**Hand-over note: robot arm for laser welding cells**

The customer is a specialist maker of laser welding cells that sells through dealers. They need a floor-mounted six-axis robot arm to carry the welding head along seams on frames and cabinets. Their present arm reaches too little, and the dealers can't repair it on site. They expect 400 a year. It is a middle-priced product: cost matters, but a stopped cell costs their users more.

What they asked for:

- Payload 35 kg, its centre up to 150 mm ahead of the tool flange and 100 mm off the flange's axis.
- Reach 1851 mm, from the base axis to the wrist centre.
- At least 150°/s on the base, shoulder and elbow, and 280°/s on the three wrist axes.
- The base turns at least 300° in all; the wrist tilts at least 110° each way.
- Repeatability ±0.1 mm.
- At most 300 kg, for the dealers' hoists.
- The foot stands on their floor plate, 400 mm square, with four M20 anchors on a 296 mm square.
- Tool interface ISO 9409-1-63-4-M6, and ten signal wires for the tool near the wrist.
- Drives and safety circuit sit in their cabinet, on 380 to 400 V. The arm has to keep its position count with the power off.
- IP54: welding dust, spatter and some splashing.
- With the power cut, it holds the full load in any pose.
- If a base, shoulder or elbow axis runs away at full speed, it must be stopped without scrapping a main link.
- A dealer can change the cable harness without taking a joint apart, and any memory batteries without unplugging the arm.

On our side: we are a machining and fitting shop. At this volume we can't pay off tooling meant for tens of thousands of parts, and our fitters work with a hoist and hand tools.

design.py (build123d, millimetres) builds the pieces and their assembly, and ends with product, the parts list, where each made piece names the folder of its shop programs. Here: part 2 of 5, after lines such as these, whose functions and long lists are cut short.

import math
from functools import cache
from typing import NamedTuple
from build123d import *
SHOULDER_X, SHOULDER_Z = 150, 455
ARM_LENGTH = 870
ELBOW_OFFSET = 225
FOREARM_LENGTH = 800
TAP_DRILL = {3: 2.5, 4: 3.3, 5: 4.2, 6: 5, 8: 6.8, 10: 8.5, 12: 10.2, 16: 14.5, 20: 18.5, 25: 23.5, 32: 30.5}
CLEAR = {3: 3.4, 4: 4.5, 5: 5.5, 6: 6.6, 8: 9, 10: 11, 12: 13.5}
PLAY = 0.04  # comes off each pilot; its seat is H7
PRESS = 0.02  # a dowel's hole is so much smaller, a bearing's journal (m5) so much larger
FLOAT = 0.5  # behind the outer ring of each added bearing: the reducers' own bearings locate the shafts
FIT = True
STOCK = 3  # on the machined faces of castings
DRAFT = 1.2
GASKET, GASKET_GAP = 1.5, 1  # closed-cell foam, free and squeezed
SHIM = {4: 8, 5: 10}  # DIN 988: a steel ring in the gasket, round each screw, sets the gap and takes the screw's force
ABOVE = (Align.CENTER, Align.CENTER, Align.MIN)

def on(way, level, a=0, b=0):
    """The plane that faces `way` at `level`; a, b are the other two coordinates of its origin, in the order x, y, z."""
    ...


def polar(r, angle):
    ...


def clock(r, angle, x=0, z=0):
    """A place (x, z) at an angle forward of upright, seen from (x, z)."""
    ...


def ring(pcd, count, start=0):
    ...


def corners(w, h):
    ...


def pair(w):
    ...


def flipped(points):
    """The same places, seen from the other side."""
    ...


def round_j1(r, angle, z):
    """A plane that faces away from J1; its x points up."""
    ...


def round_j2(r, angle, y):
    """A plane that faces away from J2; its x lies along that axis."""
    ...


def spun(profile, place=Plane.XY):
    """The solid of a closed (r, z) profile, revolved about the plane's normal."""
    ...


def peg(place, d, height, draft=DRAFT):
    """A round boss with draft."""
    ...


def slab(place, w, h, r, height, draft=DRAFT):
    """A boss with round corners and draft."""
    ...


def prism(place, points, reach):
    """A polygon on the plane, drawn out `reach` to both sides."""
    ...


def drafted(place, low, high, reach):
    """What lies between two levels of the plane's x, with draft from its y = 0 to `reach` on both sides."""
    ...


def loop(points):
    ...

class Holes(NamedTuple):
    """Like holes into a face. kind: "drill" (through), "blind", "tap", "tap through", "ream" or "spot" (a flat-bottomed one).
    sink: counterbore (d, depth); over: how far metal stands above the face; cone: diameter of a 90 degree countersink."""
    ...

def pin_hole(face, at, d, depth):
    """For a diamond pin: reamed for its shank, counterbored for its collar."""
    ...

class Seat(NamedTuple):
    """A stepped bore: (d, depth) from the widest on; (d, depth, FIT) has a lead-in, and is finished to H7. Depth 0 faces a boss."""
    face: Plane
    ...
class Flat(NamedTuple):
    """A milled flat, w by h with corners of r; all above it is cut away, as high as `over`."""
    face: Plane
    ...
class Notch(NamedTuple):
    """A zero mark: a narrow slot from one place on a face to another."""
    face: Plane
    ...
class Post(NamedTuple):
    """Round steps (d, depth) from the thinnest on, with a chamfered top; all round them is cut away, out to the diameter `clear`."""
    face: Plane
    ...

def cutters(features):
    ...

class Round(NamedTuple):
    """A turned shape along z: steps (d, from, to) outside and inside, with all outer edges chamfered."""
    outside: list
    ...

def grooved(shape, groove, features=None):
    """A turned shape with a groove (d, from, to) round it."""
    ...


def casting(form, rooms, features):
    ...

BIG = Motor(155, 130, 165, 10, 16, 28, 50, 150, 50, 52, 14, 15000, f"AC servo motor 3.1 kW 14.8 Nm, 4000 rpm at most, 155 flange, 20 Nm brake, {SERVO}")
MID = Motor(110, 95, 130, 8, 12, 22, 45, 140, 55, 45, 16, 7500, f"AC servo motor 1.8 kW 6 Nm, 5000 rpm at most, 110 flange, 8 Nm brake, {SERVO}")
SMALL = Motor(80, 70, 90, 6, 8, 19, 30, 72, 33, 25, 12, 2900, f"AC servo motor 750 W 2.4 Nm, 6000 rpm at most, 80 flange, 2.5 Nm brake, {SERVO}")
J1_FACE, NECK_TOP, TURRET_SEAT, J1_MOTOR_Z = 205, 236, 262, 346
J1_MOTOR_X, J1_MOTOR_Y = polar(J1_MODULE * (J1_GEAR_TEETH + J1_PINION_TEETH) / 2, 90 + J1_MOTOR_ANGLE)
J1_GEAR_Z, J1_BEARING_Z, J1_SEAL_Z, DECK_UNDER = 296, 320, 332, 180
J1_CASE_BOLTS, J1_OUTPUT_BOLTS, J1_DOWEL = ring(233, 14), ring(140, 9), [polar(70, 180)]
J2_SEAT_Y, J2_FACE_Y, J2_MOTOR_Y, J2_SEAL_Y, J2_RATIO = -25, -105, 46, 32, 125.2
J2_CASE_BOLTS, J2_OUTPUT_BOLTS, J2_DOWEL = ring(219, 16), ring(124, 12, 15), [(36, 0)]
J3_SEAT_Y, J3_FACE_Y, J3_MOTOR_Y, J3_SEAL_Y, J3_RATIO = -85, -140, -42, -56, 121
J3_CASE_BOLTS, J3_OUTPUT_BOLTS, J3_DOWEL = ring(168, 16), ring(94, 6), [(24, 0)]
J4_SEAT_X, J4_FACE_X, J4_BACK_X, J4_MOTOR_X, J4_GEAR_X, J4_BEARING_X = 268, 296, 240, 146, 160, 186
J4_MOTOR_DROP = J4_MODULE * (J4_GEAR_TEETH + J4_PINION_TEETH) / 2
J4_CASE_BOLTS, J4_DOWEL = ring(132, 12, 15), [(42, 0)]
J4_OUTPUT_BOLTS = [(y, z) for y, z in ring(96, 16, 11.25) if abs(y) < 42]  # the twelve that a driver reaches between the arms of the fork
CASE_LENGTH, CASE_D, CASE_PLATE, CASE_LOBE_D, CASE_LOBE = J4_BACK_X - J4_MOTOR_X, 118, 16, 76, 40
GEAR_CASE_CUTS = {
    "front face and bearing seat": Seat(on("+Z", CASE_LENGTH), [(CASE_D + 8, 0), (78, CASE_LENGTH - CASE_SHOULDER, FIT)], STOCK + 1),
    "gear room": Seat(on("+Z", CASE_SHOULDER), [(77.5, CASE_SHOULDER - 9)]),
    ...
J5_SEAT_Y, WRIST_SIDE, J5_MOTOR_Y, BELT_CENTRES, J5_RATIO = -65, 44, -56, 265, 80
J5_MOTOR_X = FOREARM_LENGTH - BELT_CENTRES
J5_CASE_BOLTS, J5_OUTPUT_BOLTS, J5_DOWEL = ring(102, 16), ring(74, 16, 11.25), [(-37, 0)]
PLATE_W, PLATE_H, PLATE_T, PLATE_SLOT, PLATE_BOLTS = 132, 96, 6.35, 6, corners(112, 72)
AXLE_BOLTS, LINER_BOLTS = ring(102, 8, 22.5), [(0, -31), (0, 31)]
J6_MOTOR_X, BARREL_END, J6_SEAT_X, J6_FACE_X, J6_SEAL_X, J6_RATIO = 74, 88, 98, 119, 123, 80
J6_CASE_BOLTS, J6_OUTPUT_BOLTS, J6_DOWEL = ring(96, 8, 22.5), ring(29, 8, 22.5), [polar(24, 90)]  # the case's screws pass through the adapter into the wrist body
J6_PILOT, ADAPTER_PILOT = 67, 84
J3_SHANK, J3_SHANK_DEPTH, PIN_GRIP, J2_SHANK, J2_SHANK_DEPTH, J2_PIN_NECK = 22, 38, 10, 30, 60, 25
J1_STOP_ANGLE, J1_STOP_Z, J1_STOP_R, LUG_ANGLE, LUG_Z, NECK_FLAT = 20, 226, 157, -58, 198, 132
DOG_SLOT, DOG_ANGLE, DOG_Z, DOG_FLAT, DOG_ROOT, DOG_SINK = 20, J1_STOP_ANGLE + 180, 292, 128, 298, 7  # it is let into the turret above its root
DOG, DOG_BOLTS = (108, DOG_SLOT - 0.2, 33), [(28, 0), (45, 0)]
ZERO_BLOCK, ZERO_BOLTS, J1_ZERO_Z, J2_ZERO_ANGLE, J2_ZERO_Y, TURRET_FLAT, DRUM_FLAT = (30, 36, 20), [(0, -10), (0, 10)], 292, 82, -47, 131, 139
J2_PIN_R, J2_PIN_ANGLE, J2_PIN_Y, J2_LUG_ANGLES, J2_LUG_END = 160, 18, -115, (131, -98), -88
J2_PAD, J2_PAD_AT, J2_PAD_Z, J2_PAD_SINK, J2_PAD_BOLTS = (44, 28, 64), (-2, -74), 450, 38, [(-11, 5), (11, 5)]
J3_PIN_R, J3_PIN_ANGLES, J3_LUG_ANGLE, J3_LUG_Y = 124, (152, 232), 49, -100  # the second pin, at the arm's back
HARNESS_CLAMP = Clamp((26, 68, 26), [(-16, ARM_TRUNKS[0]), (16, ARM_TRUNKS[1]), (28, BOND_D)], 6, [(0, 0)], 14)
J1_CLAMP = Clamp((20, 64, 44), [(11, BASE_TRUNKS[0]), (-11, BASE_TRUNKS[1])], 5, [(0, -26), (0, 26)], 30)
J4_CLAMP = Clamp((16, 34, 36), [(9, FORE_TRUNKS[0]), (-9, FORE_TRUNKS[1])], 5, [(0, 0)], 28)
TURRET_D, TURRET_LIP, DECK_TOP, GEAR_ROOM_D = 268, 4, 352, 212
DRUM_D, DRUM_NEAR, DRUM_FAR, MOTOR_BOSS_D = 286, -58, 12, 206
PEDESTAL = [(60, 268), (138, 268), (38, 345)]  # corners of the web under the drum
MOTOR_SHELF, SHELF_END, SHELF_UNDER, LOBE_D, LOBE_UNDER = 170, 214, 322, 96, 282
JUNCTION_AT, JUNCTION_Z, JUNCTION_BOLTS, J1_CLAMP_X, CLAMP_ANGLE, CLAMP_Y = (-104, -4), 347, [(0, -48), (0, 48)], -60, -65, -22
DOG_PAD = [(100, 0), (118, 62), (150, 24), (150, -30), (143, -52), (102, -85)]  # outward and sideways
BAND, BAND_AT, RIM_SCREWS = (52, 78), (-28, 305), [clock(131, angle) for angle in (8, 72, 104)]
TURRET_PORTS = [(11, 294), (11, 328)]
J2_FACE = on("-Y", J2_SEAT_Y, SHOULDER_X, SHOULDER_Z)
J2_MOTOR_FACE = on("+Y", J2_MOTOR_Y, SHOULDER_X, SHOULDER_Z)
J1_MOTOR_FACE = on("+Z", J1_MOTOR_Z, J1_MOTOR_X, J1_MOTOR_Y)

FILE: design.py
TURRET_CUTS = {
    "J1 reducer seat": Seat(on("-Z", TURRET_SEAT - TURRET_LIP), [(TURRET_D + 10, 0), (250, TURRET_LIP, FIT)], 7),
    "gear room": Seat(on("-Z", TURRET_SEAT), [(GEAR_ROOM_D, J1_BEARING_Z - STOCK - TURRET_SEAT)]),
    "bearing and seal seats": Seat(on("-Z", J1_BEARING_Z), [(120, 0), (95, 10 + FLOAT, FIT), (88, 12), (75, 20, FIT), (64, 36)], STOCK + 1),
    "J1 case screws": Holes(on("-Z", TURRET_SEAT), J1_CASE_BOLTS, 10, 19, "tap"),
    "J1 motor shelf": Flat(on("+Z", J1_MOTOR_Z, 0, 146), MOTOR_SHELF + 70, 188, 32, 8),
    "J1 motor seat": Seat(J1_MOTOR_FACE, [(BIG.pilot, 4, FIT), (70, 28)]),
    "J1 motor screws": Holes(J1_MOTOR_FACE, BIG.bolts, 10, 16.5, "tap"),
    "junction flat": Flat(on("+Z", JUNCTION_Z, JUNCTION_AT[0] + 14, JUNCTION_AT[1]), 88, 120, 8, 7),
    "J1 clamp screws": Holes(on("+Z", JUNCTION_Z, J1_CLAMP_X), J1_CLAMP.bolts, J1_CLAMP.screw, 12, "tap"),
    "junction screws": Holes(on("+Z", JUNCTION_Z, *JUNCTION_AT), JUNCTION_BOLTS, 4, 8, "tap"),
    "J2 reducer seat": Seat(J2_FACE, [(243, 0), (200, 19, FIT)], STOCK + 1),
    "J2 datum bore": Seat(on("-Y", 5, SHOULDER_X, SHOULDER_Z), [(64, 0), (50, J2_MOTOR_Y, FIT)], STOCK + 1),  # cut with the reducer's seat; the motor's seat is centred on it
    "rim screws": Holes(on("-Y", DRUM_NEAR, SHOULDER_X, SHOULDER_Z), RIM_SCREWS, 4, 8, "tap"),
    "J2 case screws": Holes(J2_FACE, J2_CASE_BOLTS, 10, 18, "tap"),
    "J1 grease ports": Holes(on("-Y", -TURRET_D / 2 + 2), TURRET_PORTS, 10, 34, "tap through", (15, 1), 3),
    "J2 motor seat": Seat(J2_MOTOR_FACE, [(MOTOR_BOSS_D + 2, 0), (BIG.pilot, 4, FIT), (62, J2_MOTOR_Y - J2_SEAL_Y, FIT)], STOCK + 1),
    "J2 motor screws": Holes(J2_MOTOR_FACE, BIG.bolts, 10, 17, "tap"),
    "J2 grease ports": Holes(J2_MOTOR_FACE, ring(176, 2, 90), 10, 11, "tap"),
    "J2 grease ways": Holes(J2_MOTOR_FACE, ring(176, 2, 90), TAP_DRILL[10], 48),
    "J1 zero flat": Flat(round_j1(TURRET_FLAT, J1_STOP_ANGLE, J1_ZERO_Z), 36, 60, 8, 6),
    "J1 zero screws": Holes(round_j1(TURRET_FLAT, J1_STOP_ANGLE, J1_ZERO_Z), ZERO_BOLTS, 5, 13, "tap"),
    "dog relief": Flat(round_j1(DOG_FLAT, DOG_ANGLE, DOG_ROOT - 27), 54, 136, 8, 26),
    "dog slot": Flat(round_j1(DOG_FLAT, DOG_ANGLE, DOG_ROOT + 27), 80, DOG_SLOT, 8, 26),
    "dog screws": Holes(round_j1(DOG_FLAT, DOG_ANGLE, DOG_Z), DOG_BOLTS, 6, 16, "tap"),
    "stop pad flat": Flat(on("+Z", J2_PAD_Z, J2_PAD_AT[0], J2_PAD_AT[1] - 3), 64, 36, 8, 10),  # ends 1 mm short of the drum
    "stop pad screws": Holes(on("+Z", J2_PAD_Z, *J2_PAD_AT), J2_PAD_BOLTS, 6, 16, "tap"),
    "J2 zero flat": Flat(round_j2(DRUM_FLAT, J2_ZERO_ANGLE, J2_ZERO_Y - 6), 46, 84, 8, 6),
    "J2 zero screws": Holes(round_j2(DRUM_FLAT, J2_ZERO_ANGLE, J2_ZERO_Y), ZERO_BOLTS, 5, 11, "tap"),
    "clamp flat": Flat(round_j2(DRUM_FLAT, CLAMP_ANGLE, CLAMP_Y), 88, 76, 8, 6),
    "clamp screw": Holes(round_j2(DRUM_FLAT, CLAMP_ANGLE, CLAMP_Y), HARNESS_CLAMP.bolts, HARNESS_CLAMP.screw, 12, "tap"),
}
LUG_HOLE = Holes(Plane(round_j2(J2_PIN_R - 14, J2_LUG_ANGLES[0], -70).location * Rot(-90, 0, 0) * Pos(0, 0, 20)), [(0, 0)], 6, 8, "tap", over=1)


def tangent(point, r, side):
    """Where a line from the point touches a circle round J2."""
    dx, dz = point[0] - SHOULDER_X, point[1] - SHOULDER_Z
    x, z = polar(r, math.degrees(math.atan2(dz, dx) + side * math.acos(r / math.hypot(dx, dz))))
    return SHOULDER_X + x, SHOULDER_Z + z


@cache
def turret_form():
    fall = lambda y: abs(y) * math.tan(math.radians(DRAFT))
    low, reach = TURRET_SEAT - TURRET_LIP - 5.5, SHELF_END + 10
    roof = prism(Plane.YZ, [(-reach, low + fall(reach)), (0, low), (reach, low + fall(reach)), (reach, DECK_TOP - fall(reach)), (0, DECK_TOP), (-reach, DECK_TOP - fall(reach))], TURRET_D)
    with BuildPart() as form:
        with Locations((0, 0, low - 1)):
            Cylinder(TURRET_D / 2, DECK_TOP + 2 - low, align=ABOVE)
        fillet(form.edges().group_by(Axis.Z)[-1], 9)
        shelf = prism(Plane.XY, [(-MOTOR_SHELF / 2 - 4, 0), (MOTOR_SHELF / 2 + 4, 0), (MOTOR_SHELF / 2, SHELF_END - 14), (MOTOR_SHELF / 2 - 14, SHELF_END), (14 - MOTOR_SHELF / 2, SHELF_END), (-MOTOR_SHELF / 2, SHELF_END - 14)], 400)
        add(shelf & prism(Plane.YZ, [(0, SHELF_UNDER - fall(reach)), (reach, SHELF_UNDER), (reach, DECK_TOP + 1), (0, DECK_TOP + 1)], TURRET_D))
        with BuildSketch(on("+Z", LOBE_UNDER - 6, J1_MOTOR_X)):
            with BuildLine():
                Polyline((-LOBE_D / 2, J1_MOTOR_Y), (-LOBE_D / 2 - 3, 60), (LOBE_D / 2 + 3, 60), (LOBE_D / 2, J1_MOTOR_Y))
                RadiusArc((LOBE_D / 2, J1_MOTOR_Y), (-LOBE_D / 2, J1_MOTOR_Y), -LOBE_D / 2)
            make_face()
        lobe = extrude(amount=SHELF_UNDER - LOBE_UNDER + 10, mode=Mode.PRIVATE)
        add(lobe & prism(Plane.YZ, [(0, LOBE_UNDER - fall(reach)), (reach, LOBE_UNDER), (reach, DECK_TOP), (0, DECK_TOP)], TURRET_D))
        pad = prism(Plane.XY.rotated((0, 0, DOG_ANGLE)), DOG_PAD, 400)
        add(pad & prism(Plane.YZ, [(-reach, DOG_ROOT - 4 + fall(reach)), (0, DOG_ROOT - 4), (reach, DOG_ROOT - 4 + fall(reach)), (reach, DECK_TOP + 1), (-reach, DECK_TOP + 1)], TURRET_D))
        add(slab(on("-Y", -100, *BAND_AT), *BAND, 6, TURRET_D / 2 - 101))
        add(roof, mode=Mode.INTERSECT)
        front, rear = tangent(PEDESTAL[1], DRUM_D / 2, 1), tangent(PEDESTAL[2], DRUM_D / 2, -1)
        with BuildSketch(Plane.XZ) as drum:
            with BuildLine():
                Polyline(rear, PEDESTAL[2], PEDESTAL[0], PEDESTAL[1], front)
                ThreePointArc(front, (SHOULDER_X, SHOULDER_Z + DRUM_D / 2), rear)
            make_face()
        for amount in (-DRUM_NEAR, -DRUM_FAR):
            half = extrude(drum.sketch, amount=abs(amount), dir=(0, -amount, 0), taper=DRAFT, mode=Mode.PRIVATE)
            add(half.fillet(5, half.edges().group_by(Axis.Y)[0 if amount > 0 else -1]))
        add(peg(on("+Y", 0, SHOULDER_X, SHOULDER_Z), MOTOR_BOSS_D + 4, J2_MOTOR_Y + STOCK, 3))
        for angle in J2_LUG_ANGLES:
            x, z = clock(J2_PIN_R - 8, angle, SHOULDER_X, SHOULDER_Z)
            lug = slab(on("-Y", 0, x, z).rotated((0, angle, 0)), 44, 44, 9, -J2_LUG_END)
            add(lug.fillet(4, lug.edges().group_by(Axis.Y)[0]))
    return form.part


@cache
def turret_rooms():
    with BuildPart() as gears:
        r, boss = GEAR_ROOM_D / 2 - STOCK, J1_BEARING_Z - STOCK
        add(spun([(0, 248), (r, 248), (r, 330), (r - 5, 335), (64, 335), (56, boss), (44.5, boss), (44.5, 327), (29, 327), (29, 358), (0, 358)]))
        add(slab(on("+Z", boss + 4, 0, 105), 190, 130, 8, 30, 0), mode=Mode.SUBTRACT)
        add([peg(on("+Z", 326, J1_CLAMP_X, y), 22, 12, 0) for _, y in J1_CLAMP.bolts], mode=Mode.SUBTRACT)  # keep those holes blind
        add([peg(on("+Z", 292, J1_MOTOR_X, J1_MOTOR_Y), d, height, 0) for d, height in ((76, 28), (64, 62))])
    seat = [(0, 84), (124, 84), (123, STOCK + 2), (121, STOCK), (97, STOCK), (97, -24), (94, -27), (22, -27), (22, -78), (0, -78)]
    return [gears.part, spun(seat, J2_FACE)]


def make_turret():
    return casting(turret_form(), turret_rooms(), {**TURRET_CUTS, "lug hole": LUG_HOLE})


# ---------------------------------------------------------------- lower arm
ARM_INNER, ARM_WIDEST, ARM_CREASE, ARM_OUTER, ARM_WALL = -137, -148, -180, -224, 10
# (x, z) on the widest line, and on the edge of the flat outer face: up the front, down the back
ARM_OUTLINE = [((0, -125), (0, -90)), ((72, -102), (52, -73)), ((119, -40), (86, -28)), ((127, 35), (88, 30)), ((109, 112), (57, 108)),
               ((87, 200), (18, 200)), ((69, 300), (-8, 300)), ((55, 410), (-24, 410)), ((52, 520), (-26, 520)), ((58, 625), (-14, 625)),
               ((71, 720), (16, 720)), ((89, 802), (58, 802)), ((102, 870), (81, 870)), ((72, 943), (57, 928)), ((0, 973), (0, 951)),
               ((-72, 944), (-58, 929)), ((-110, 872), (-89, 870)), ((-137, 790), (-117, 790)), ((-158, 700), (-140, 700)), ((-174, 595), (-156, 595)),
               ((-184, 480), (-166, 480)), ((-188, 360), (-170, 360)), ((-186, 245), (-168, 245)), ((-174, 135), (-155, 135)), ((-148, 38), (-123, 38)),
               ((-116, -48), (-84, -36)), ((-68, -105), (-49, -76))]
ARM_CROWN = [(ARM_CREASE, 0.1), (-198, 0.33), (-212, 0.56), (-221, 0.8), (ARM_OUTER, 1)]  # y, and how far from the one line to the other
SKIRT_D, SKIRT_END, HEAD_D, HEAD_END = 238, -60, 196, -116
WINDOW_D, WINDOW_TIP, WINDOW_TIP_D, WINDOW_FLOOR = 160, (-58, 172), 72, -135
RECESS_D, RECESS_FLOOR = 126, -194
RIM = [(5, 0), (1.5, 1.2), (-0.5, 4.5)]  # the eased mouth of the window: depth under the face, and how much wider
HUB_CAP_D, HEAD_CAP_D, CAP_T = 152, 121, 3.04
HUB_CAP_BOLTS, HEAD_CAP_BOLTS = ring(141, 6), ring(104, 6, 30)
ARM_PORTS, PORT_D, PORT_BOLTS = [(-95, 330), (-65, 630)], 64, corners(60, 60)
PORT_COVER, PORT_COVER_R, PORT_COVER_T = 78, 9, 4.76  # the core stands out through the ports
ARM_CLAMPS, ARM_EARTH = [(-110, 410), (-30, 490)], (-15, 380)  # the trunks run up the inner face, and leave it short of the elbow's sweep
ARM_RIBS, ARM_DRAINS = (420, 540), [WINDOW_TIP, (-20, 135), (-30, 165)]
ARM_PLUG, ARM_EYE, ARM_DRESS = (-111, 695), (-26, 766), [(-129, 182), (-147, 179)]
CLIP_BOSS = Round([(32, 0, 6)], [(CLEAR[6], 0, 6)], 1.5)
J2_PIN, J3_PINS = clock(J2_PIN_R, J2_PIN_ANGLE), [clock(J3_PIN_R, angle, 0, ARM_LENGTH) for angle in J3_PIN_ANGLES]
PORT_Y, J2_PIN_BOSS, DRIFT_FLOOR, J2_BOLT_SINK, J3_BOLT_SINK = ARM_INNER + 2, 60, RECESS_FLOOR + 25, 15.5, 31.5
PIN_LOCK = Holes(Plane(Rot(0, J2_PIN_ANGLE, 0) * Pos(0, J2_PIN_Y - 10, J2_PIN_R + J2_PIN_BOSS / 2 - 1)), [(0, 0)], 6, 15, "tap through", over=2)
ARM_CUTS = {
    "J2 seat": Seat(on("+Y", SKIRT_END), [(SKIRT_D + 8, 0), (204, SKIRT_END - J2_FACE_Y - 4), (170, SKIRT_END - J2_FACE_Y, FIT)], STOCK + 1),
    "J2 dowel": pin_hole(on("+Y", J2_FACE_Y), J2_DOWEL, 10, 15),
    "J3 seat": Seat(on("+Y", HEAD_END, 0, ARM_LENGTH), [(HEAD_D + 8, 0), (156, HEAD_END - J3_FACE_Y - 4), (130, HEAD_END - J3_FACE_Y, FIT)], STOCK + 1),
    "J3 dowel": pin_hole(on("+Y", J3_FACE_Y, 0, ARM_LENGTH), J3_DOWEL, 8, 12),
    "J2 zero mark": Notch(on("+Y", SKIRT_END), *flipped([clock(r, J2_ZERO_ANGLE) for r in (112, 122)]), 8),
    "J3 zero mark": Notch(on("+Y", HEAD_END, 0, ARM_LENGTH), (-91, 0), (-100, 0), 6),
    "J2 pin seat": Seat(on("+Y", J2_PIN_Y, *J2_PIN), [(J2_PIN_BOSS + 4, 0), (J2_SHANK, J2_SHANK_DEPTH, FIT)], STOCK + 1),
    **{f"J3 pin seat {k + 1}": Seat(on("+Y", ARM_INNER, *at), [(J3_SHANK, J3_SHANK_DEPTH + 0.5, FIT)]) for k, at in enumerate(J3_PINS)},
    "J3 pin screws": Holes(on("+Y", ARM_INNER - J3_SHANK_DEPTH - 0.5), flipped(J3_PINS), 8, 13, "tap"),
    **{f"port face {k + 1}": Flat(on("+Y", PORT_Y, *at), PORT_COVER + 20, PORT_COVER + 20, 8, STOCK + 1) for k, at in enumerate(ARM_PORTS)},
    "clamp screws": Holes(on("+Y", ARM_INNER), flipped(ARM_CLAMPS), HARNESS_CLAMP.screw, ARM_WALL, "tap through"),
    "earth screw": Holes(on("+Y", ARM_INNER), flipped([ARM_EARTH]), 5, ARM_WALL, "tap through", (29, 1)),  # its seat is masked from the paint
    "port screws": Holes(on("+Y", PORT_Y), [(x + u, -z - v) for x, z in ARM_PORTS for u, v in PORT_BOLTS], 5, 13, "tap through"),
    "drains": Holes(on("+Y", ARM_INNER), flipped(ARM_DRAINS), CLEAR[6], ARM_WALL),
    "drift hole": Holes(on("+Y", J3_FACE_Y, 0, ARM_LENGTH), [(0, 0)], TAP_DRILL[8], J3_FACE_Y - DRIFT_FLOOR),  # to push the reducer off its seat; with the drains it holds the arm on the mill
    "J2 bolt floor": Seat(on("-Y", WINDOW_FLOOR), [(HUB_CAP_D + 3, 0)], STOCK + 1),
    "J2 bolts": Holes(on("-Y", WINDOW_FLOOR), J2_OUTPUT_BOLTS, CLEAR[12], J2_FACE_Y - WINDOW_FLOOR, sink=(25, J2_BOLT_SINK)),
    "J2 cap screws": Holes(on("-Y", WINDOW_FLOOR), HUB_CAP_BOLTS, 4, 9, "tap"),
    "J3 bolt floor": Seat(on("-Y", RECESS_FLOOR, 0, ARM_LENGTH), [(HEAD_CAP_D + 2, 0)], STOCK + 1),
    "J3 bolts": Holes(on("-Y", RECESS_FLOOR, 0, ARM_LENGTH), J3_OUTPUT_BOLTS, CLEAR[12], J3_FACE_Y - RECESS_FLOOR, sink=(25, J3_BOLT_SINK)),
    "drift thread": Holes(on("-Y", DRIFT_FLOOR, 0, ARM_LENGTH), [(0, 0)], 8, 14, "tap"),
    "J3 cap screws": Holes(on("-Y", RECESS_FLOOR, 0, ARM_LENGTH), HEAD_CAP_BOLTS, 4, 9, "tap"),
    "core plug": Holes(on("-Y", ARM_OUTER), [ARM_PLUG], 20, ARM_WALL + 2, "tap through", (25, 1)),
    "eye screw": Holes(on("-Y", ARM_OUTER), [ARM_EYE], 6, 12, "tap"),
    "dress-pack screws": Holes(on("-Y", ARM_OUTER), ARM_DRESS, 6, ARM_WALL + 2, "tap through"),
}


def arm_section(y, share, inset=0):
    points = [Vector(*wide) + (Vector(*face) - Vector(*wide)) * share for wide, face in ARM_OUTLINE]
    ways = [(points[(k + 1) % len(points)] - points[k - 1]).normalized() for k in range(len(points))]
    return loop([(p.X - inset * w.Y, y, p.Y + inset * w.X) for p, w in zip(points, ways)])


def window(grow=0, floor=ARM_INNER - ARM_WALL, mouth=ARM_OUTER - 2, rim=False):
    """The pear-shaped opening over the shoulder's bolts."""
    def section(y, more):
        big, small = WINDOW_D / 2 + more, WINDOW_TIP_D / 2 + more
        aim = math.degrees(math.atan2(WINDOW_TIP[1], WINDOW_TIP[0]))
        spread = math.degrees(math.acos((big - small) / math.hypot(*WINDOW_TIP)))
        at = lambda centre, r, angle: Vector(centre[0] + polar(r, angle)[0], y, centre[1] + polar(r, angle)[1])
        hub = [at((0, 0), big, aim + a) for a in (spread, 180, -spread)]
        tip = [at(WINDOW_TIP, small, aim + a) for a in (-spread, 0, spread)]
        return Wire([Edge.make_three_point_arc(*hub), Edge.make_line(hub[2], tip[0]), Edge.make_three_point_arc(*tip), Edge.make_line(tip[2], hub[0])])
    levels = [(floor, 0), *((ARM_OUTER + down, wider) for down, wider in RIM if rim), (mouth, RIM[-1][1] * rim)]
    return Solid.make_loft([section(y, grow + wider + (WINDOW_FLOOR - y) * 0.025 - 1.5) for y, wider in levels], ruled=True)


@cache
def arm_form():
    with BuildPart() as form:
        add(Solid.make_loft([arm_section(ARM_INNER, 0, 3.5), arm_section(ARM_INNER - 4, 0, 1), arm_section(ARM_WIDEST, 0)]))
        add(Solid.make_loft([arm_section(ARM_WIDEST, 0), arm_section(*ARM_CROWN[0])]))
        add(Solid.make_loft([arm_section(*level) for level in ARM_CROWN]))
        add(peg(on("+Y", ARM_INNER), SKIRT_D, SKIRT_END + STOCK - ARM_INNER))
        add(peg(on("+Y", ARM_INNER, 0, ARM_LENGTH), HEAD_D - 2, HEAD_END + STOCK - ARM_INNER))
        add(peg(on("+Y", ARM_INNER, *J2_PIN), J2_PIN_BOSS, J2_PIN_Y + STOCK - ARM_INNER, 3))
        add([slab(on("+Y", ARM_INNER, *at), PORT_COVER + 6, PORT_COVER + 6, 12, 2 + STOCK, 10) for at in ARM_PORTS])
        skirt = [(0, 4), (99.5, 4), (98.5, J2_FACE_Y - SKIRT_END + 4 + STOCK), (82, J2_FACE_Y - SKIRT_END + 4 + STOCK), (81.5, J2_FACE_Y - SKIRT_END + STOCK), (0, J2_FACE_Y - SKIRT_END + STOCK)]
        head = [(0, 4), (75.5, 4), (74.5, J3_FACE_Y - HEAD_END + 4 + STOCK), (62, J3_FACE_Y - HEAD_END + 4 + STOCK), (61.5, J3_FACE_Y - HEAD_END + STOCK), (0, J3_FACE_Y - HEAD_END + STOCK)]
        recess = [(0, -28), (27, -28), (30, 0), (RECESS_D / 2 - 1, 0), (RECESS_D / 2 + 1, 22), (RECESS_D / 2 + 2.2, 25.5), (RECESS_D / 2 + 5.5, 27.5), (0, 27.5)]
        add([spun(skirt, on("+Y", SKIRT_END)), spun(head, on("+Y", HEAD_END, 0, ARM_LENGTH)), spun(recess, on("-Y", RECESS_FLOOR - STOCK, 0, ARM_LENGTH))], mode=Mode.SUBTRACT)
    return form.part


@cache
def arm_room():
    """The hollow, the window, the opening between them and the two core ports."""
    floor, ceiling = ARM_INNER - ARM_WALL, ARM_OUTER + ARM_WALL
    with BuildPart() as room:
        add(Solid.make_loft([arm_section(y, share, ARM_WALL) for y, share in ((floor, 0.02), (ARM_CREASE, 0.12), (-198, 0.38), (ceiling, 0.7))]))
        for end in ([(-200, 85), (-60, 85), (-60, 215), (150, 215), (150, -150), (-200, -150)], [(150, 795), (25, 795), (25, 755), (-200, 755), (-200, 1000), (150, 1000)]):
            add(prism(Plane.XZ.offset(-ceiling), end, 16), mode=Mode.SUBTRACT)  # round the two hubs it is lower
        add(window(ARM_WALL, ARM_INNER), mode=Mode.SUBTRACT)
        add([peg(on("-Y", ARM_INNER, 0, ARM_LENGTH), RECESS_D + 2 * ARM_WALL, 90, 0), *(peg(on("-Y", ARM_INNER, *at), J3_SHANK + 2 * ARM_WALL, high, 0) for at, high in zip(J3_PINS, (60, 90)))], mode=Mode.SUBTRACT)
        add(peg(on("-Y", ARM_INNER, *J2_PIN), J2_PIN_BOSS - 4, 90, 0), mode=Mode.SUBTRACT)  # a column leads the J2 stop's force into both walls
        add([slab(on(way, level, -60, z), 300, ARM_WALL, 2, 16, 0) for z in ARM_RIBS for way, level in (("-Y", floor + 4), ("+Y", ceiling - 4))], mode=Mode.SUBTRACT)
        add([window(rim=True), peg(on("-Y", WINDOW_FLOOR - STOCK), HUB_CAP_D + 4, 20, 0)])
        add(slab(on("-X", -70, -181, 165), 50, 76, 18, 50, 0))
        add([peg(on("+Y", floor - 5, *at), PORT_D, 25, 0) for at in ARM_PORTS])
    return room.part


def make_lower_arm():
    return casting(arm_form(), [arm_room()], {**ARM_CUTS, "pin lock": PIN_LOCK})


def flat_cap(d, bolts):
    with BuildPart() as cap:
        with BuildSketch():
            Circle(d / 2)
            with Locations(*bolts):
                Circle(CLEAR[4] / 2, mode=Mode.SUBTRACT)
        extrude(amount=CAP_T)
    return cap.part


def make_shoulder_cap():
    return flat_cap(HUB_CAP_D, HUB_CAP_BOLTS)


def make_elbow_cap():
    return flat_cap(HEAD_CAP_D, HEAD_CAP_BOLTS)


def make_port_cover():
    with BuildPart() as plate:
        with BuildSketch():
            RectangleRounded(PORT_COVER, PORT_COVER, PORT_COVER_R)
            with Locations(*PORT_BOLTS):
                Circle(CLEAR[5] / 2, mode=Mode.SUBTRACT)
        extrude(amount=PORT_COVER_T)
    return plate.part


# ---------------------------------------------------------------- elbow housing and its covers
ELBOW_DRUM_D, ELBOW_NEAR, ELBOW_FAR, MOTOR_ROOM_D, ELBOW_WALL = 214, -112, 100, 174, 8
NOSE_X, REAR_X, SWELL, SWELL_SPREAD = 290, -45, 37, 30  # the drum swells where it carries the stop
# x, half width, bottom, top, fullness
ELBOW_ROWS = [(REAR_X - 6, 95, 99, 309, 2.6), (-10, 98, 80, 318, 2.55), (40, 100, 64, 324, 2.5), (90, 99, 66, 325, 2.4), (140, 96, 90, 322, 2.3),
              (185, 92, 110, 318, 2.3), (225, 89, 119, 315, 2.3), (262, 87, 124, 312, 2.25), (NOSE_X + 6, 84, 139.5, 309, 2)]
REAR_ROWS = [(REAR_X + STOCK, 95.5, 99, 311, 2.6), (-65, 93, 100, 303, 2.6), (-90, 88, 102, 290, 2.6), (-115, 79, 104, 271, 2.6),
             (-137, 65, 107, 246, 2.55), (-154, 47, 114, 218, 2.5), (-164, 27, 128, 192, 2.4), (-168, 10, 146, 170, 2.2)]
REAR_WALL, REAR_BOSS_D, REAR_SEAT = 6, 20, 14
REAR_SILL = 10  # between the two lowest screws a sill inside the housing's mouth carries the gasket
REAR_BOLTS = [(-84, 192), (84, 192), (-73, 140), (73, 140), (0, 298)]
REAR_GLAND_X, REAR_GLAND_Z, REAR_GLANDS = -118, 111, [(0, -19), (0, 19)]
SIDE_AT, SIDE_Y, SIDE_D, SIDE_BOLTS = (67, 220), -101, 100, ring(76, 4, 45)
SIDE_COVER = Round([(62 - PLAY, -9, 0), (SIDE_D, 0, 7)])
SIDE_GROOVE = (59, -6, -3.35)  # for its O-ring: d, from, to
SIDE_COVER_CUTS = {"screw holes": Holes(on("+Z", 7), SIDE_BOLTS, CLEAR[5], 7, sink=(10.5, 3.5))}
ELBOW_PLUG, MOTOR_CAP_BOLTS = (232, 203), ring(190, 6)
J3_LUG, CHEEK_Y = clock(J3_PIN_R, J3_LUG_ANGLE), -94
SCOOPS = [(142, 57, 32, 90, -92), (-52, 57, 40, 90, -95), (230, 67, 22, 0, -95)]  # round the side cap: angle, distance, length, turn from the radial, floor
J3_FACE, J3_MOTOR_FACE, J4_FACE = on("-Y", J3_SEAT_Y), on("+Y", J3_MOTOR_Y), on("+X", J4_SEAT_X, 0, ELBOW_OFFSET)
ELBOW_CUTS = {
    "J3 reducer seat": Seat(J3_FACE, [(187, 0), (151, 13, FIT)], 32),
    "J3 datum bore": Seat(on("-Y", -63), [(54, 0), (40, 26, FIT)], STOCK + 1),  # cut with the reducer's seat; the motor's seat is centred on it
    "J3 zero mark": Notch(on("-Y", ELBOW_NEAR), (-99, 0), (-108, 0), 6),
    "J3 case screws": Holes(J3_FACE, J3_CASE_BOLTS, 8, 17, "tap"),
    "side cover seat": Seat(on("-Y", SIDE_Y, *SIDE_AT), [(SIDE_D + 8, 0), (62, 22, FIT)], STOCK + 2),
    "side cover screws": Holes(on("-Y", SIDE_Y, *SIDE_AT), SIDE_BOLTS, 5, 11, "tap"),
    "stop pin seat": Seat(on("-Y", J3_LUG_Y, *J3_LUG), [(37, 0), (J3_SHANK, J3_SHANK_DEPTH + 0.5, FIT)], STOCK + 1),
    "stop pin screw": Holes(on("-Y", J3_LUG_Y + J3_SHANK_DEPTH + 0.5), [J3_LUG], 8, 13, "tap"),
    "access plug": Holes(on("-Y", -87), [ELBOW_PLUG], 10, 14, "tap through", (15, 1), 4),
    "cap face": Seat(on("+Y", ELBOW_FAR), [(ELBOW_DRUM_D + 8, 0)], STOCK + 1),
    "cap screws": Holes(on("+Y", ELBOW_FAR), MOTOR_CAP_BOLTS, 5, 12, "tap"),
    "J3 motor seat": Seat(J3_MOTOR_FACE, [(156, 0), (MID.pilot, 4, FIT), (50, J3_MOTOR_Y - J3_SEAL_Y, FIT)], STOCK + 1),
    "J3 motor screws": Holes(J3_MOTOR_FACE, MID.bolts, 8, 15, "tap"),
    "J3 grease ports": Holes(J3_MOTOR_FACE, pair(128), 8, 25, "tap through"),
    "J4 reducer seat": Seat(on("+X", NOSE_X, 0, ELBOW_OFFSET), [(190, 0), (146, NOSE_X - J4_SEAT_X), (120, 44, FIT)], 6),
    "nose ring": Post(on("+X", NOSE_X, 0, ELBOW_OFFSET), [(163, 5)], 196, 1.5),
    "J4 zero mark": Notch(on("+X", NOSE_X, 0, ELBOW_OFFSET), (78, 0), (87, 0), 5),
    "J4 case screws": Holes(J4_FACE, J4_CASE_BOLTS, 5, 12, "tap"),
    "rear face": Flat(on("-X", REAR_X, 0, 217.5), 240, 240, 32, 8),
    "rear screws": Holes(on("-X", REAR_X), flipped(REAR_BOLTS), 5, 13, "tap"),
}
REAR_COVER_CUTS = {
    "joint face": Flat(on("+X", REAR_X, 0, 205), 230, 250, 32, STOCK + 1),
    "screw holes": Holes(on("-X", REAR_X - REAR_SEAT), flipped(REAR_BOLTS), CLEAR[5], REAR_SEAT, sink=(11, 0), over=3),
    "gland holes": Holes(on("-Z", REAR_GLAND_Z, REAR_GLAND_X), REAR_GLANDS, 25, 12, "tap through", (36, 0), 12),
}
MOTOR_CAP_D, MOTOR_CAP_LENGTH, MOTOR_CAP_WALL, MOTOR_CAP_FLANGE, MOTOR_CAP_SEAT, MOTOR_CAP_RIBS = 174, 126, 5, (206, 7), 5, 12
MOTOR_CAP_CUTS = {"joint face": Flat(on("-Z", 0), MOTOR_CAP_FLANGE[0] + 30, MOTOR_CAP_FLANGE[0] + 30, 32, STOCK + 1),
                  "screw holes": Holes(on("+Z", MOTOR_CAP_SEAT), MOTOR_CAP_BOLTS, CLEAR[5], MOTOR_CAP_SEAT, sink=(11, 0), over=3)}


def oval(x, half, bottom, top, n, inset=0):
    """Points of a section across x; n = 2 is an ellipse, more is fuller."""
    points = []
    for k in range(24):
        c, s = polar(1, 15 * k - 90)
        r = (abs(c) ** n + abs(s) ** n) ** (-1 / n)
        points.append((x, (half - inset) * r * c, (top + bottom) / 2 + ((top - bottom) / 2 - inset) * r * s))
    return points


def rear_outline(inset):
    """The rear cover's rim; its x is the housing's y, its y the housing's z."""
    return Face(loop([(y, z, 0) for _, y, z in oval(*REAR_ROWS[0], inset)]))


def drum_section(y, r, swell):
    """The elbow drum's outline: a circle that swells toward the stop."""
    points = [clock(r + swell * math.exp(-(angle / SWELL_SPREAD) ** 2), J3_LUG_ANGLE + angle) for angle in range(-180, 180, 10)]
    return loop([(x, y, z) for x, z in points])


@cache
def elbow_form():
    with BuildPart() as form:
        add(Solid.make_loft([loop(oval(*row)) for row in ELBOW_ROWS]))
        add(drafted(Plane.XY, REAR_X - STOCK, NOSE_X + STOCK, 110), mode=Mode.INTERSECT)
        r, cheek = ELBOW_DRUM_D / 2, CHEEK_Y
        add(Solid.make_loft([drum_section(0, r + 1, SWELL), drum_section(cheek, r - 1, SWELL)]))
        add(Solid.make_loft([drum_section(share * (ELBOW_FAR + STOCK), r + 1 - 2.2 * share, swell * SWELL) for share, swell in ((0, 1), (0.25, 0.85), (0.5, 0.5), (0.75, 0.15), (1, 0))]))
        add(spun([(0, -cheek), (r - 2, -cheek), (r - 2.4, -ELBOW_NEAR - 3), (r - 5, -ELBOW_NEAR), (0, -ELBOW_NEAR)], Plane.XZ))
        add(peg(on("-Y", -70, *SIDE_AT), SIDE_D + 6, -SIDE_Y - 70 + STOCK, 4))
        add(peg(on("-Y", cheek, *J3_LUG), 36, cheek - J3_LUG_Y + STOCK, 4))
        for angle, distance, length, turn, floor in SCOOPS:
            add(slab(Plane(on("-Y", floor, *SIDE_AT).location * Rot(0, 0, angle) * Pos(distance, 0) * Rot(0, 0, turn)), length, 6, 2.5, 12, -10), mode=Mode.SUBTRACT)
    return form.part


def rear_sill():
    """It fills the bottom of the housing's mouth up to the gasket's inner edge."""
    (left, top), (right, _) = REAR_BOLTS[2:4]
    with BuildPart() as sill:
        with BuildSketch(on("+X", REAR_X + REAR_SILL)):
            Polygon((left, 0), (right, 0), (right, top), (left, top), align=None)
            add(rear_outline(ELBOW_WALL), mode=Mode.SUBTRACT)
        extrude(amount=-3 * REAR_SILL)
    return sill.part


@cache
def elbow_room():
    with BuildPart() as room:
        add(Solid.make_loft([loop(oval(*row, ELBOW_WALL)) for row in [(REAR_X - 10, *ELBOW_ROWS[0][1:]), *ELBOW_ROWS[1:]]]))
        add(slab(on("+X", J4_SEAT_X - 20, 0, ELBOW_OFFSET), 300, 300, 8, 60, 0), mode=Mode.SUBTRACT)
        add(peg(on("-Y", 120), ELBOW_DRUM_D - 8, 240, 0), mode=Mode.SUBTRACT)
        add(peg(on("-Y", -38, *J3_LUG), 44, 70, 0), mode=Mode.SUBTRACT)
        add([peg(on("-Y", SIDE_Y + 20, *SIDE_AT), SIDE_D - 4, 30, 0), peg(on("-Y", -75, *ELBOW_PLUG), 22, 30, 0)], mode=Mode.SUBTRACT)
        add([peg(on("+X", REAR_X - 15, y, z), REAR_BOSS_D, 37, 0) for y, z in REAR_BOLTS], mode=Mode.SUBTRACT)
        add(rear_sill(), mode=Mode.SUBTRACT)
        add(peg(on("-Y", -70, *SIDE_AT), 56, 38, 0))
        add(spun([(0, -25), (57, -25), (57, STOCK), (70, STOCK), (70, 29), (0, 29)], J4_FACE))
        r, wall = MOTOR_ROOM_D / 2, J3_SEAT_Y - J3_MOTOR_Y - STOCK
        add(spun([(0, 30), (90.5, 30), (90.5, STOCK), (72.5, STOCK), (72.5, -16), (69.5, -19), (17, -19), (17, wall), (r - 4, wall), (r, wall - 4),
                  (r, J3_SEAT_Y - ELBOW_FAR - 6), (0, J3_SEAT_Y - ELBOW_FAR - 6)], J3_FACE))
        add(slab(on("+Z", 60, 0, 15), 70, 76, 20, 60, 0))
    return room.part


def make_elbow_housing():
    return casting(elbow_form(), [elbow_room()], ELBOW_CUTS)


@cache
def rear_cover_form():
    with BuildPart() as form:
        add(Solid.make_loft([loop(oval(*row)) for row in REAR_ROWS]))
        for y, z in REAR_BOLTS:  # a scallop down to each screw
            outward = Plane((REAR_X - REAR_SEAT - 2, y, z), (0, y, z - 200), (-1, 0, 0))
            add(slab(Plane(outward * Pos(10, 0, 0)), 34, 14, 6.5, 100, -1.5), mode=Mode.SUBTRACT)
    return form.part


@cache
def rear_cover_room():
    rows = [(REAR_X + 6, *REAR_ROWS[0][1:], REAR_WALL), *[(x + k, *rest, REAR_WALL + k / 2) for k, (x, *rest) in enumerate(REAR_ROWS[1:-1])]]
    with BuildPart() as room:
        add(Solid.make_loft([loop(oval(*row)) for row in rows]))
        add([peg(on("+X", -170, y, z), REAR_BOSS_D + 10, 135, 1.5) for y, z in REAR_BOLTS], mode=Mode.SUBTRACT)
        add(prism(Plane.XZ, [(-180, 90), (-80, 90), (-98, REAR_GLAND_Z + 8), (-180, REAR_GLAND_Z + 10)], 120), mode=Mode.SUBTRACT)
    return room.part


def make_rear_cover():
    return casting(rear_cover_form(), [rear_cover_room()], REAR_COVER_CUTS)


def make_rear_gasket():
    with BuildPart() as gasket:
        with BuildSketch():
            add(rear_outline(ELBOW_WALL))
            with Locations(*REAR_BOLTS):
                Circle(REAR_BOSS_D / 2, mode=Mode.SUBTRACT)
        mouth = extrude(amount=GASKET, mode=Mode.PRIVATE)
        extrude(rear_outline(1), amount=GASKET, dir=(0, 0, 1))
        add(mouth, mode=Mode.SUBTRACT)
        with Locations(*REAR_BOLTS):
            Hole(SHIM[5] / 2)
    return gasket.part


def make_side_cap():
    return grooved(SIDE_COVER, SIDE_GROOVE, SIDE_COVER_CUTS)


def motor_cap_form():
    r, (flange_d, flange_t), fall = MOTOR_CAP_D / 2, MOTOR_CAP_FLANGE, MOTOR_CAP_LENGTH * math.tan(math.radians(DRAFT))
    with BuildPart() as form:
        with BuildSketch(Plane.XZ) as section:
            Polygon((0, -STOCK), (flange_d / 2, -STOCK), (flange_d / 2 - 0.5, flange_t), (r, flange_t), (r - fall, MOTOR_CAP_LENGTH), (0, MOTOR_CAP_LENGTH), align=None)
            for corner, radius in (((r - fall, MOTOR_CAP_LENGTH), 9), ((r, flange_t), 3)):
                fillet(section.vertices().sort_by_distance((*corner, 0))[0], radius)
        revolve(axis=Axis.Z)
        start, end = Vector(r - 0.5, 0, 2), Vector(r - fall - 0.5, 0, MOTOR_CAP_LENGTH - 10)
        rib = Solid.make_cone(3.5, 2, (end - start).length, Plane(start, z_dir=end - start))
        add([rib.rotate(Axis.Z, 360 * (k + 0.5) / MOTOR_CAP_RIBS) for k in range(MOTOR_CAP_RIBS)])
    return form.part


def motor_cap_room():
    with BuildPart() as room:
        add(peg(on("+Z", -STOCK - 1), MOTOR_CAP_D - 2 * MOTOR_CAP_WALL, MOTOR_CAP_LENGTH - MOTOR_CAP_WALL + STOCK + 1))
        fillet(room.edges().group_by(Axis.Z)[-1], 5)
    return room.part


def make_motor_cap():
    return casting(motor_cap_form(), [motor_cap_room()], MOTOR_CAP_CUTS)


def make_cap_gasket():
    with BuildPart() as gasket:
        with BuildSketch():
            Circle(MOTOR_CAP_FLANGE[0] / 2)
            Circle(MOTOR_ROOM_D / 2, mode=Mode.SUBTRACT)
            with Locations(*MOTOR_CAP_BOLTS):
                Circle(SHIM[5] / 2, mode=Mode.SUBTRACT)
        extrude(amount=GASKET)
    return gasket.part


def gear_case_form():
    with BuildPart() as form:
        add(peg(on("+Z", -STOCK), CASE_D + 2, CASE_LENGTH + 2 * STOCK))
        add(slab(on("+Z", -STOCK, 0, -J4_MOTOR_DROP + 8), SMALL.frame + 2, SMALL.frame + 18, 9, CASE_PLATE + 2 + STOCK))
        add(peg(on("+Z", -STOCK, 0, -J4_MOTOR_DROP), CASE_LOBE_D + 2, CASE_LOBE + STOCK))
        add(peg(on("-Z", CASE_LENGTH + STOCK), 72, CASE_LENGTH - 9), mode=Mode.SUBTRACT)
    return form.part


def gear_case_room():
    return peg(on("+Z", -STOCK - 1, 0, -J4_MOTOR_DROP), 50, 34)


def make_gear_case():
    return casting(gear_case_form(), [gear_case_room()], GEAR_CASE_CUTS)


# ---------------------------------------------------------------- forearm, side covers and wrist
NECK_X, NECK_R, WAIST_X, WAIST_R, NECK_WALL_X = 292, 77, 348, 70, 310
FOREARM_SIDE, FOREARM_HALF, FOREARM_CROWN, FOREARM_REAR = 72, 75, 83, 412
FORK_GAP, FORK_BOSS, FORK_BOSS_D, FORK_APEX, FORK_ROOT = 60, 47, 120, 718, 652
OPENING_HALF, OPENING_END = 57, 644
COVER_HALF, COVER_TOP_HALF, COVER_HEIGHT, COVER_WALL = 73, 55, 20, 4
COVER_MID, COVER_RUN = (FOREARM_REAR + FOREARM_LENGTH) / 2, FOREARM_LENGTH - FOREARM_REAR
COVER_BOLTS = [(x - COVER_MID, z) for x, z in ((565, -65), (662, -65), (715, -65), (865, 0), (715, 65), (347, 0))]
OUTLET_X, OUTLET, OUTLET_R, OUTLET_Z, OUTLET_SOCKETS, OUTLET_BOLTS, OUTLET_MOUTH = 522, (100, 44, 12), 16, 85, pair(44), pair(82), 20
POCKETS, POCKET = (590, 640, 690, 740, 790), (34, 3, 25)  # x of each; length, depth, slant; the fork is open between them for the wrist to swing
FORK_WALL_X, FORK_WALL, FORK_RIB, ACCESS_D = 674, 10, 12, 12  # the driver reaches the J4 screws through this wall
FORE_JUNCTION_X, J4_CLAMP_X, WALL_INSIDE = 698, 420, J5_MOTOR_Y + 10
J5_FACE, AXLE_FACE = on("-Y", J5_SEAT_Y, FOREARM_LENGTH), on("+Y", -J5_SEAT_Y, FOREARM_LENGTH)

FOREARM_CUTS = {
    "near side": Flat(on("-Y", -FOREARM_SIDE, COVER_MID + 5), COVER_RUN + 180, 170, 8, 8),
    "near cover screws": Holes(on("-Y", -FOREARM_SIDE, COVER_MID), COVER_BOLTS, 4, 9, "tap"),
    "J5 reducer seat": Seat(J5_FACE, [(112, 0), (92, 20, FIT)], 8),
    "J5 case screws": Holes(J5_FACE, J5_CASE_BOLTS, 4, 10, "tap"),
    "motor plate seat": Flat(on("-Y", J5_MOTOR_Y, J5_MOTOR_X), PLATE_W + 14, PLATE_H + 8, 8, STOCK + 1),
    "motor plate screws": Holes(on("-Y", J5_MOTOR_Y, J5_MOTOR_X), PLATE_BOLTS, 5, 11, "tap through"),
    "clamp screw": Holes(on("-Y", J5_MOTOR_Y - STOCK, J4_CLAMP_X), J4_CLAMP.bolts, J4_CLAMP.screw, 10 + STOCK, "tap through"),
    "far side": Flat(on("+Y", FOREARM_SIDE, COVER_MID + 5), COVER_RUN + 180, 170, 8, 8),
    "far cover screws": Holes(on("+Y", FOREARM_SIDE, COVER_MID), COVER_BOLTS, 4, 9, "tap"),
    "axle seat": Seat(AXLE_FACE, [(112, 0), (92, 20, FIT)], 8),
    "axle screws": Holes(AXLE_FACE, AXLE_BOLTS, 4, 10, "tap"),
    "J5 zero mark": Notch(on("+Y", FOREARM_SIDE, FOREARM_LENGTH), (74.5, 0), (81, 0), FOREARM_SIDE - FORK_GAP + 0.5),
    "junction screws": Holes(on("+Y", FOREARM_SIDE, FORE_JUNCTION_X), [(0, -38), (0, 38)], 4, 7.5, "tap"),
    "J4 seat": Seat(on("-X", NECK_X), [(2 * NECK_R + 8, 0), (112, J4_FACE_X - NECK_X, FIT), (66, 24)], 6),
    "J4 bolts": Holes(on("-X", J4_FACE_X), J4_OUTPUT_BOLTS, CLEAR[6], NECK_WALL_X - J4_FACE_X + 2),
    "J4 zero mark": Notch(on("-X", NECK_X), (74, 0), (80, 0), 6),
    "J4 dowel": pin_hole(on("-X", J4_FACE_X), J4_DOWEL, 6, 9),
    "outlet face": Flat(on("+Z", OUTLET_Z, OUTLET_X), OUTLET[0] + 24, OUTLET[1] + 24, 8, STOCK + 2),
    "outlet holes": Holes(on("+Z", OUTLET_Z, OUTLET_X), OUTLET_SOCKETS, 18, 15),
    "outlet screws": Holes(on("+Z", OUTLET_Z, OUTLET_X), OUTLET_BOLTS, 4, 8.5, "tap"),
}
ACCESS_HOLES = Holes(on("+X", FORK_WALL_X), J4_OUTPUT_BOLTS, ACCESS_D, FORK_WALL + 1, over=1)
J4_BOLT_FACE = Seat(on("+X", NECK_WALL_X), [(112, 0)], STOCK)  # faced from behind, through the middle hole
COVER_CUTS = {"joint face": Flat(on("-Z", 0), COVER_RUN + 170, 170, 32, STOCK + 1),
              "screw holes": Holes(on("+Z", 6), COVER_BOLTS, CLEAR[4], 6, sink=(8, 0), over=14)}
OUTLET_CUTS = {"socket holes": Holes(on("+Z", OUTLET[2]), OUTLET_SOCKETS, 16, OUTLET[2], "tap through"),
               "screw holes": Holes(on("+Z", OUTLET[2]), OUTLET_BOLTS, CLEAR[4], OUTLET[2], sink=(8, 6))}
BALL_R, BARREL_R, BARREL_START, WRIST_FLOOR = 68, 58, 62, -37
WRIST_CUTS = {
    "near side": Flat(on("-Y", -WRIST_SIDE, BARREL_START - 70), 140, 150, 8, 16),
    "reducer pilot": Seat(on("-Y", -WRIST_SIDE), [(60, 12, FIT)]),
    "reducer bolts": Holes(on("-Y", -WRIST_SIDE), J5_OUTPUT_BOLTS, CLEAR[4], 10),
    "dowel": Holes(on("-Y", -WRIST_SIDE), J5_DOWEL, 4 + PRESS, 11, "ream"),
    "far side": Flat(on("+Y", WRIST_SIDE, BARREL_START - 70), 140, 150, 8, 16),
    "bearing seat and bolt floor": Seat(on("+Y", WRIST_SIDE), [(90, 10 + FLOAT, FIT), (84, WRIST_SIDE - WRIST_FLOOR)]),
    "zero mark": Notch(on("+Y", BARREL_R), (73, 0), (84, 0), 2, 1),
    "adapter seat": Seat(on("+X", BARREL_END), [(2 * BARREL_R + 8, 0), (ADAPTER_PILOT, 24, FIT)], 6),
    "adapter screws": Holes(on("+X", BARREL_END), J6_CASE_BOLTS, 5, 13, "tap"),
}


def racetrack(half_section, run):
    """A half section (r, z) led round two ends that lie `run` apart along x."""
    with BuildPart() as body:
        for sign in (1, -1):
            end = Plane((sign * run / 2, 0, 0), (0, -sign, 0), (-sign, 0, 0)) * half_section
            revolve(end, Axis((sign * run / 2, 0, 0), (0, 0, 1)), 180)
            extrude(end, amount=run, dir=(-sign, 0, 0))
    return body.part


@cache
def forearm_form():
    side = FOREARM_SIDE + STOCK
    with BuildSketch() as half:
        with BuildLine():
            Polyline((FOREARM_HALF - 1, side), (FOREARM_HALF - 3, side + 4), (0, side + 4), (0, -side - 4), (FOREARM_HALF - 3, -side - 4), (FOREARM_HALF - 1, -side))
            ThreePointArc((FOREARM_HALF - 1, -side), (FOREARM_CROWN, 0), (FOREARM_HALF - 1, side))
        make_face()
    with BuildPart() as form:
        add(racetrack(half.sketch, COVER_RUN).moved(Pos(COVER_MID, 0, 0) * Rot(90, 0, 0)))
        add(drafted(Plane.YZ, -side, side, 110), mode=Mode.INTERSECT)
        neck = [(0, NECK_X - 8), (NECK_R, NECK_X - 8), (NECK_R, NECK_X + 12), (WAIST_R + 1, WAIST_X - 12), (WAIST_R, WAIST_X), (WAIST_R, FOREARM_REAR), (0, FOREARM_REAR)]
        add(spun(neck, Plane.YZ) & drafted(Plane.XZ, NECK_X - STOCK, FOREARM_LENGTH, 80))
        add(slab(on("+Z", FOREARM_HALF, OUTLET_X), OUTLET[0] + 8, OUTLET[1] + 8, 20, OUTLET_Z + STOCK - FOREARM_HALF, 8))
        fall, high = 100 * math.tan(math.radians(DRAFT)), 100
        root = [(FORK_APEX, FORK_RIB / 2), (FORK_WALL_X + 6, FORK_RIB / 2 + 2), (FORK_WALL_X + 0.6, 14), (FORK_WALL_X - 0.3, 57), (FORK_ROOT, FOREARM_CROWN), (FORK_ROOT - 1, high), (900, high)]
        wedge = prism(Plane.XZ, [(FORK_APEX + 1, 0), *root, *flipped(root[::-1])], 80)
        waisted = lambda y: prism(Plane.YZ, [(y, 0), (y + fall, high), (-y - fall, high), (-y, 0), (-y - fall, -high), (y + fall, -high)], 1000)
        bosses = peg(on("+Y", -90, FOREARM_LENGTH), FORK_BOSS_D, 180, 0) - waisted(FORK_BOSS)
        add((wedge & waisted(FORK_GAP)) - bosses, mode=Mode.SUBTRACT)
        length, depth, slant = POCKET
        for x in POCKETS[:1]:
            add(slab(on("+Z", -FOREARM_CROWN - 2, x).rotated((0, 0, slant)), length, 96, 6, depth + 3.5, 10), mode=Mode.SUBTRACT)
        for x in POCKETS[1:]:
            for y in (-65, 65):
                add(slab(on("+Z", -FOREARM_CROWN, x, y), length, 9.5, 4, FOREARM_CROWN - FOREARM_HALF + 1.5, 8), mode=Mode.SUBTRACT)
    return form.part


@cache
def forearm_rooms():
    start = FOREARM_REAR - OPENING_HALF
    with BuildPart() as room:
        with BuildSketch(Plane.XZ) as opening:
            with Locations(((start + OPENING_END) / 2, 0)):
                Rectangle(OPENING_END - start, 2 * OPENING_HALF)
            fillet(opening.vertices().group_by(Axis.X)[0], OPENING_HALF - 1)
            fillet(opening.vertices().group_by(Axis.X)[-1], 12)
        extrude(amount=FOREARM_SIDE + 10, both=True)
        add(slab(on("+Y", -52, (FOREARM_REAR + OPENING_END) / 2 - 12), OPENING_END - FOREARM_REAR + 20, 142, 30, 104, 0))
        add(prism(Plane.XZ, [(OPENING_END - 20, 55), (FORK_WALL_X - FORK_WALL, 55), (FORK_WALL_X - FORK_WALL, -55), (OPENING_END - 20, -55)], 51))
        add(spun([(0, NECK_X - 10), (30, NECK_X - 10), (30, NECK_WALL_X + STOCK), (59, NECK_WALL_X + STOCK), (62, NECK_WALL_X + 6), (62, FOREARM_REAR + 10), (0, FOREARM_REAR + 10)], Plane.YZ))
        wall = on("+Y", J5_MOTOR_Y - STOCK, J5_MOTOR_X)
        ways = [slab(wall.offset(-1), w, h, 8, 20, 0) for w, h in ((SMALL.frame + 16, SMALL.frame + 10), (SMALL.frame + 34, 54))]  # for the motor and its sockets
        add(slab(wall, PLATE_W + 6, 170, 4, 10 + STOCK, 0) - ways, mode=Mode.SUBTRACT)
        add(slab(on("+Y", J5_MOTOR_Y - STOCK, J4_CLAMP_X), 20, 170, 4, 10 + STOCK, 0), mode=Mode.SUBTRACT)  # a bar for the cable clamp
    return [room.part, peg(on("+Y", -FOREARM_SIDE - 10, FOREARM_LENGTH), 86, 2 * FOREARM_SIDE + 20, 0)]


def make_forearm():
    return casting(forearm_form(), forearm_rooms(), {**FOREARM_CUTS, "J4 bolt face": J4_BOLT_FACE, "access holes": ACCESS_HOLES})


def side_cover_form():
    with BuildSketch() as half:
        with BuildLine():
            Polyline((COVER_TOP_HALF, COVER_HEIGHT), (0, COVER_HEIGHT), (0, -STOCK), (COVER_HALF + 0.3, -STOCK), (COVER_HALF - 0.2, 5))
            ThreePointArc((COVER_HALF - 0.2, 5), (COVER_HALF - 6.5, 15), (COVER_TOP_HALF, COVER_HEIGHT))
        make_face()
    return racetrack(half.sketch, COVER_RUN)


def side_cover_room():
    ceiling = COVER_HEIGHT - COVER_WALL
    with BuildSketch() as half:
        Polygon((0, -STOCK - 1), (OPENING_HALF + 1, -STOCK - 1), (OPENING_HALF, 7), (COVER_TOP_HALF - 5, ceiling), (0, ceiling), align=None)
    return racetrack(half.sketch, COVER_RUN)


def make_side_cover():
    return casting(side_cover_form(), [side_cover_room()], COVER_CUTS)


def make_side_gasket():
    with BuildPart() as gasket:
        with BuildSketch():
            SlotCenterToCenter(COVER_RUN, 2 * COVER_HALF - 1)
            SlotCenterToCenter(COVER_RUN, 2 * OPENING_HALF + 1, mode=Mode.SUBTRACT)
            with Locations(*COVER_BOLTS):
                Circle(SHIM[4] / 2, mode=Mode.SUBTRACT)
        extrude(amount=GASKET)
    return gasket.part


def make_outlet_gasket():
    with BuildPart() as gasket:
        with BuildSketch():
            RectangleRounded(*OUTLET[:2], OUTLET_R)
            SlotCenterToCenter(math.dist(*OUTLET_SOCKETS), OUTLET_MOUTH, mode=Mode.SUBTRACT)
            with Locations(*OUTLET_BOLTS):
                Circle(SHIM[4] / 2, mode=Mode.SUBTRACT)
        extrude(amount=GASKET)
    return gasket.part


def make_outlet_plate():
    with BuildPart() as plate:
        with BuildSketch():
            RectangleRounded(*OUTLET[:2], OUTLET_R)
        extrude(amount=OUTLET[2])
        add(cutters(OUTLET_CUTS), mode=Mode.SUBTRACT)
    return plate.part
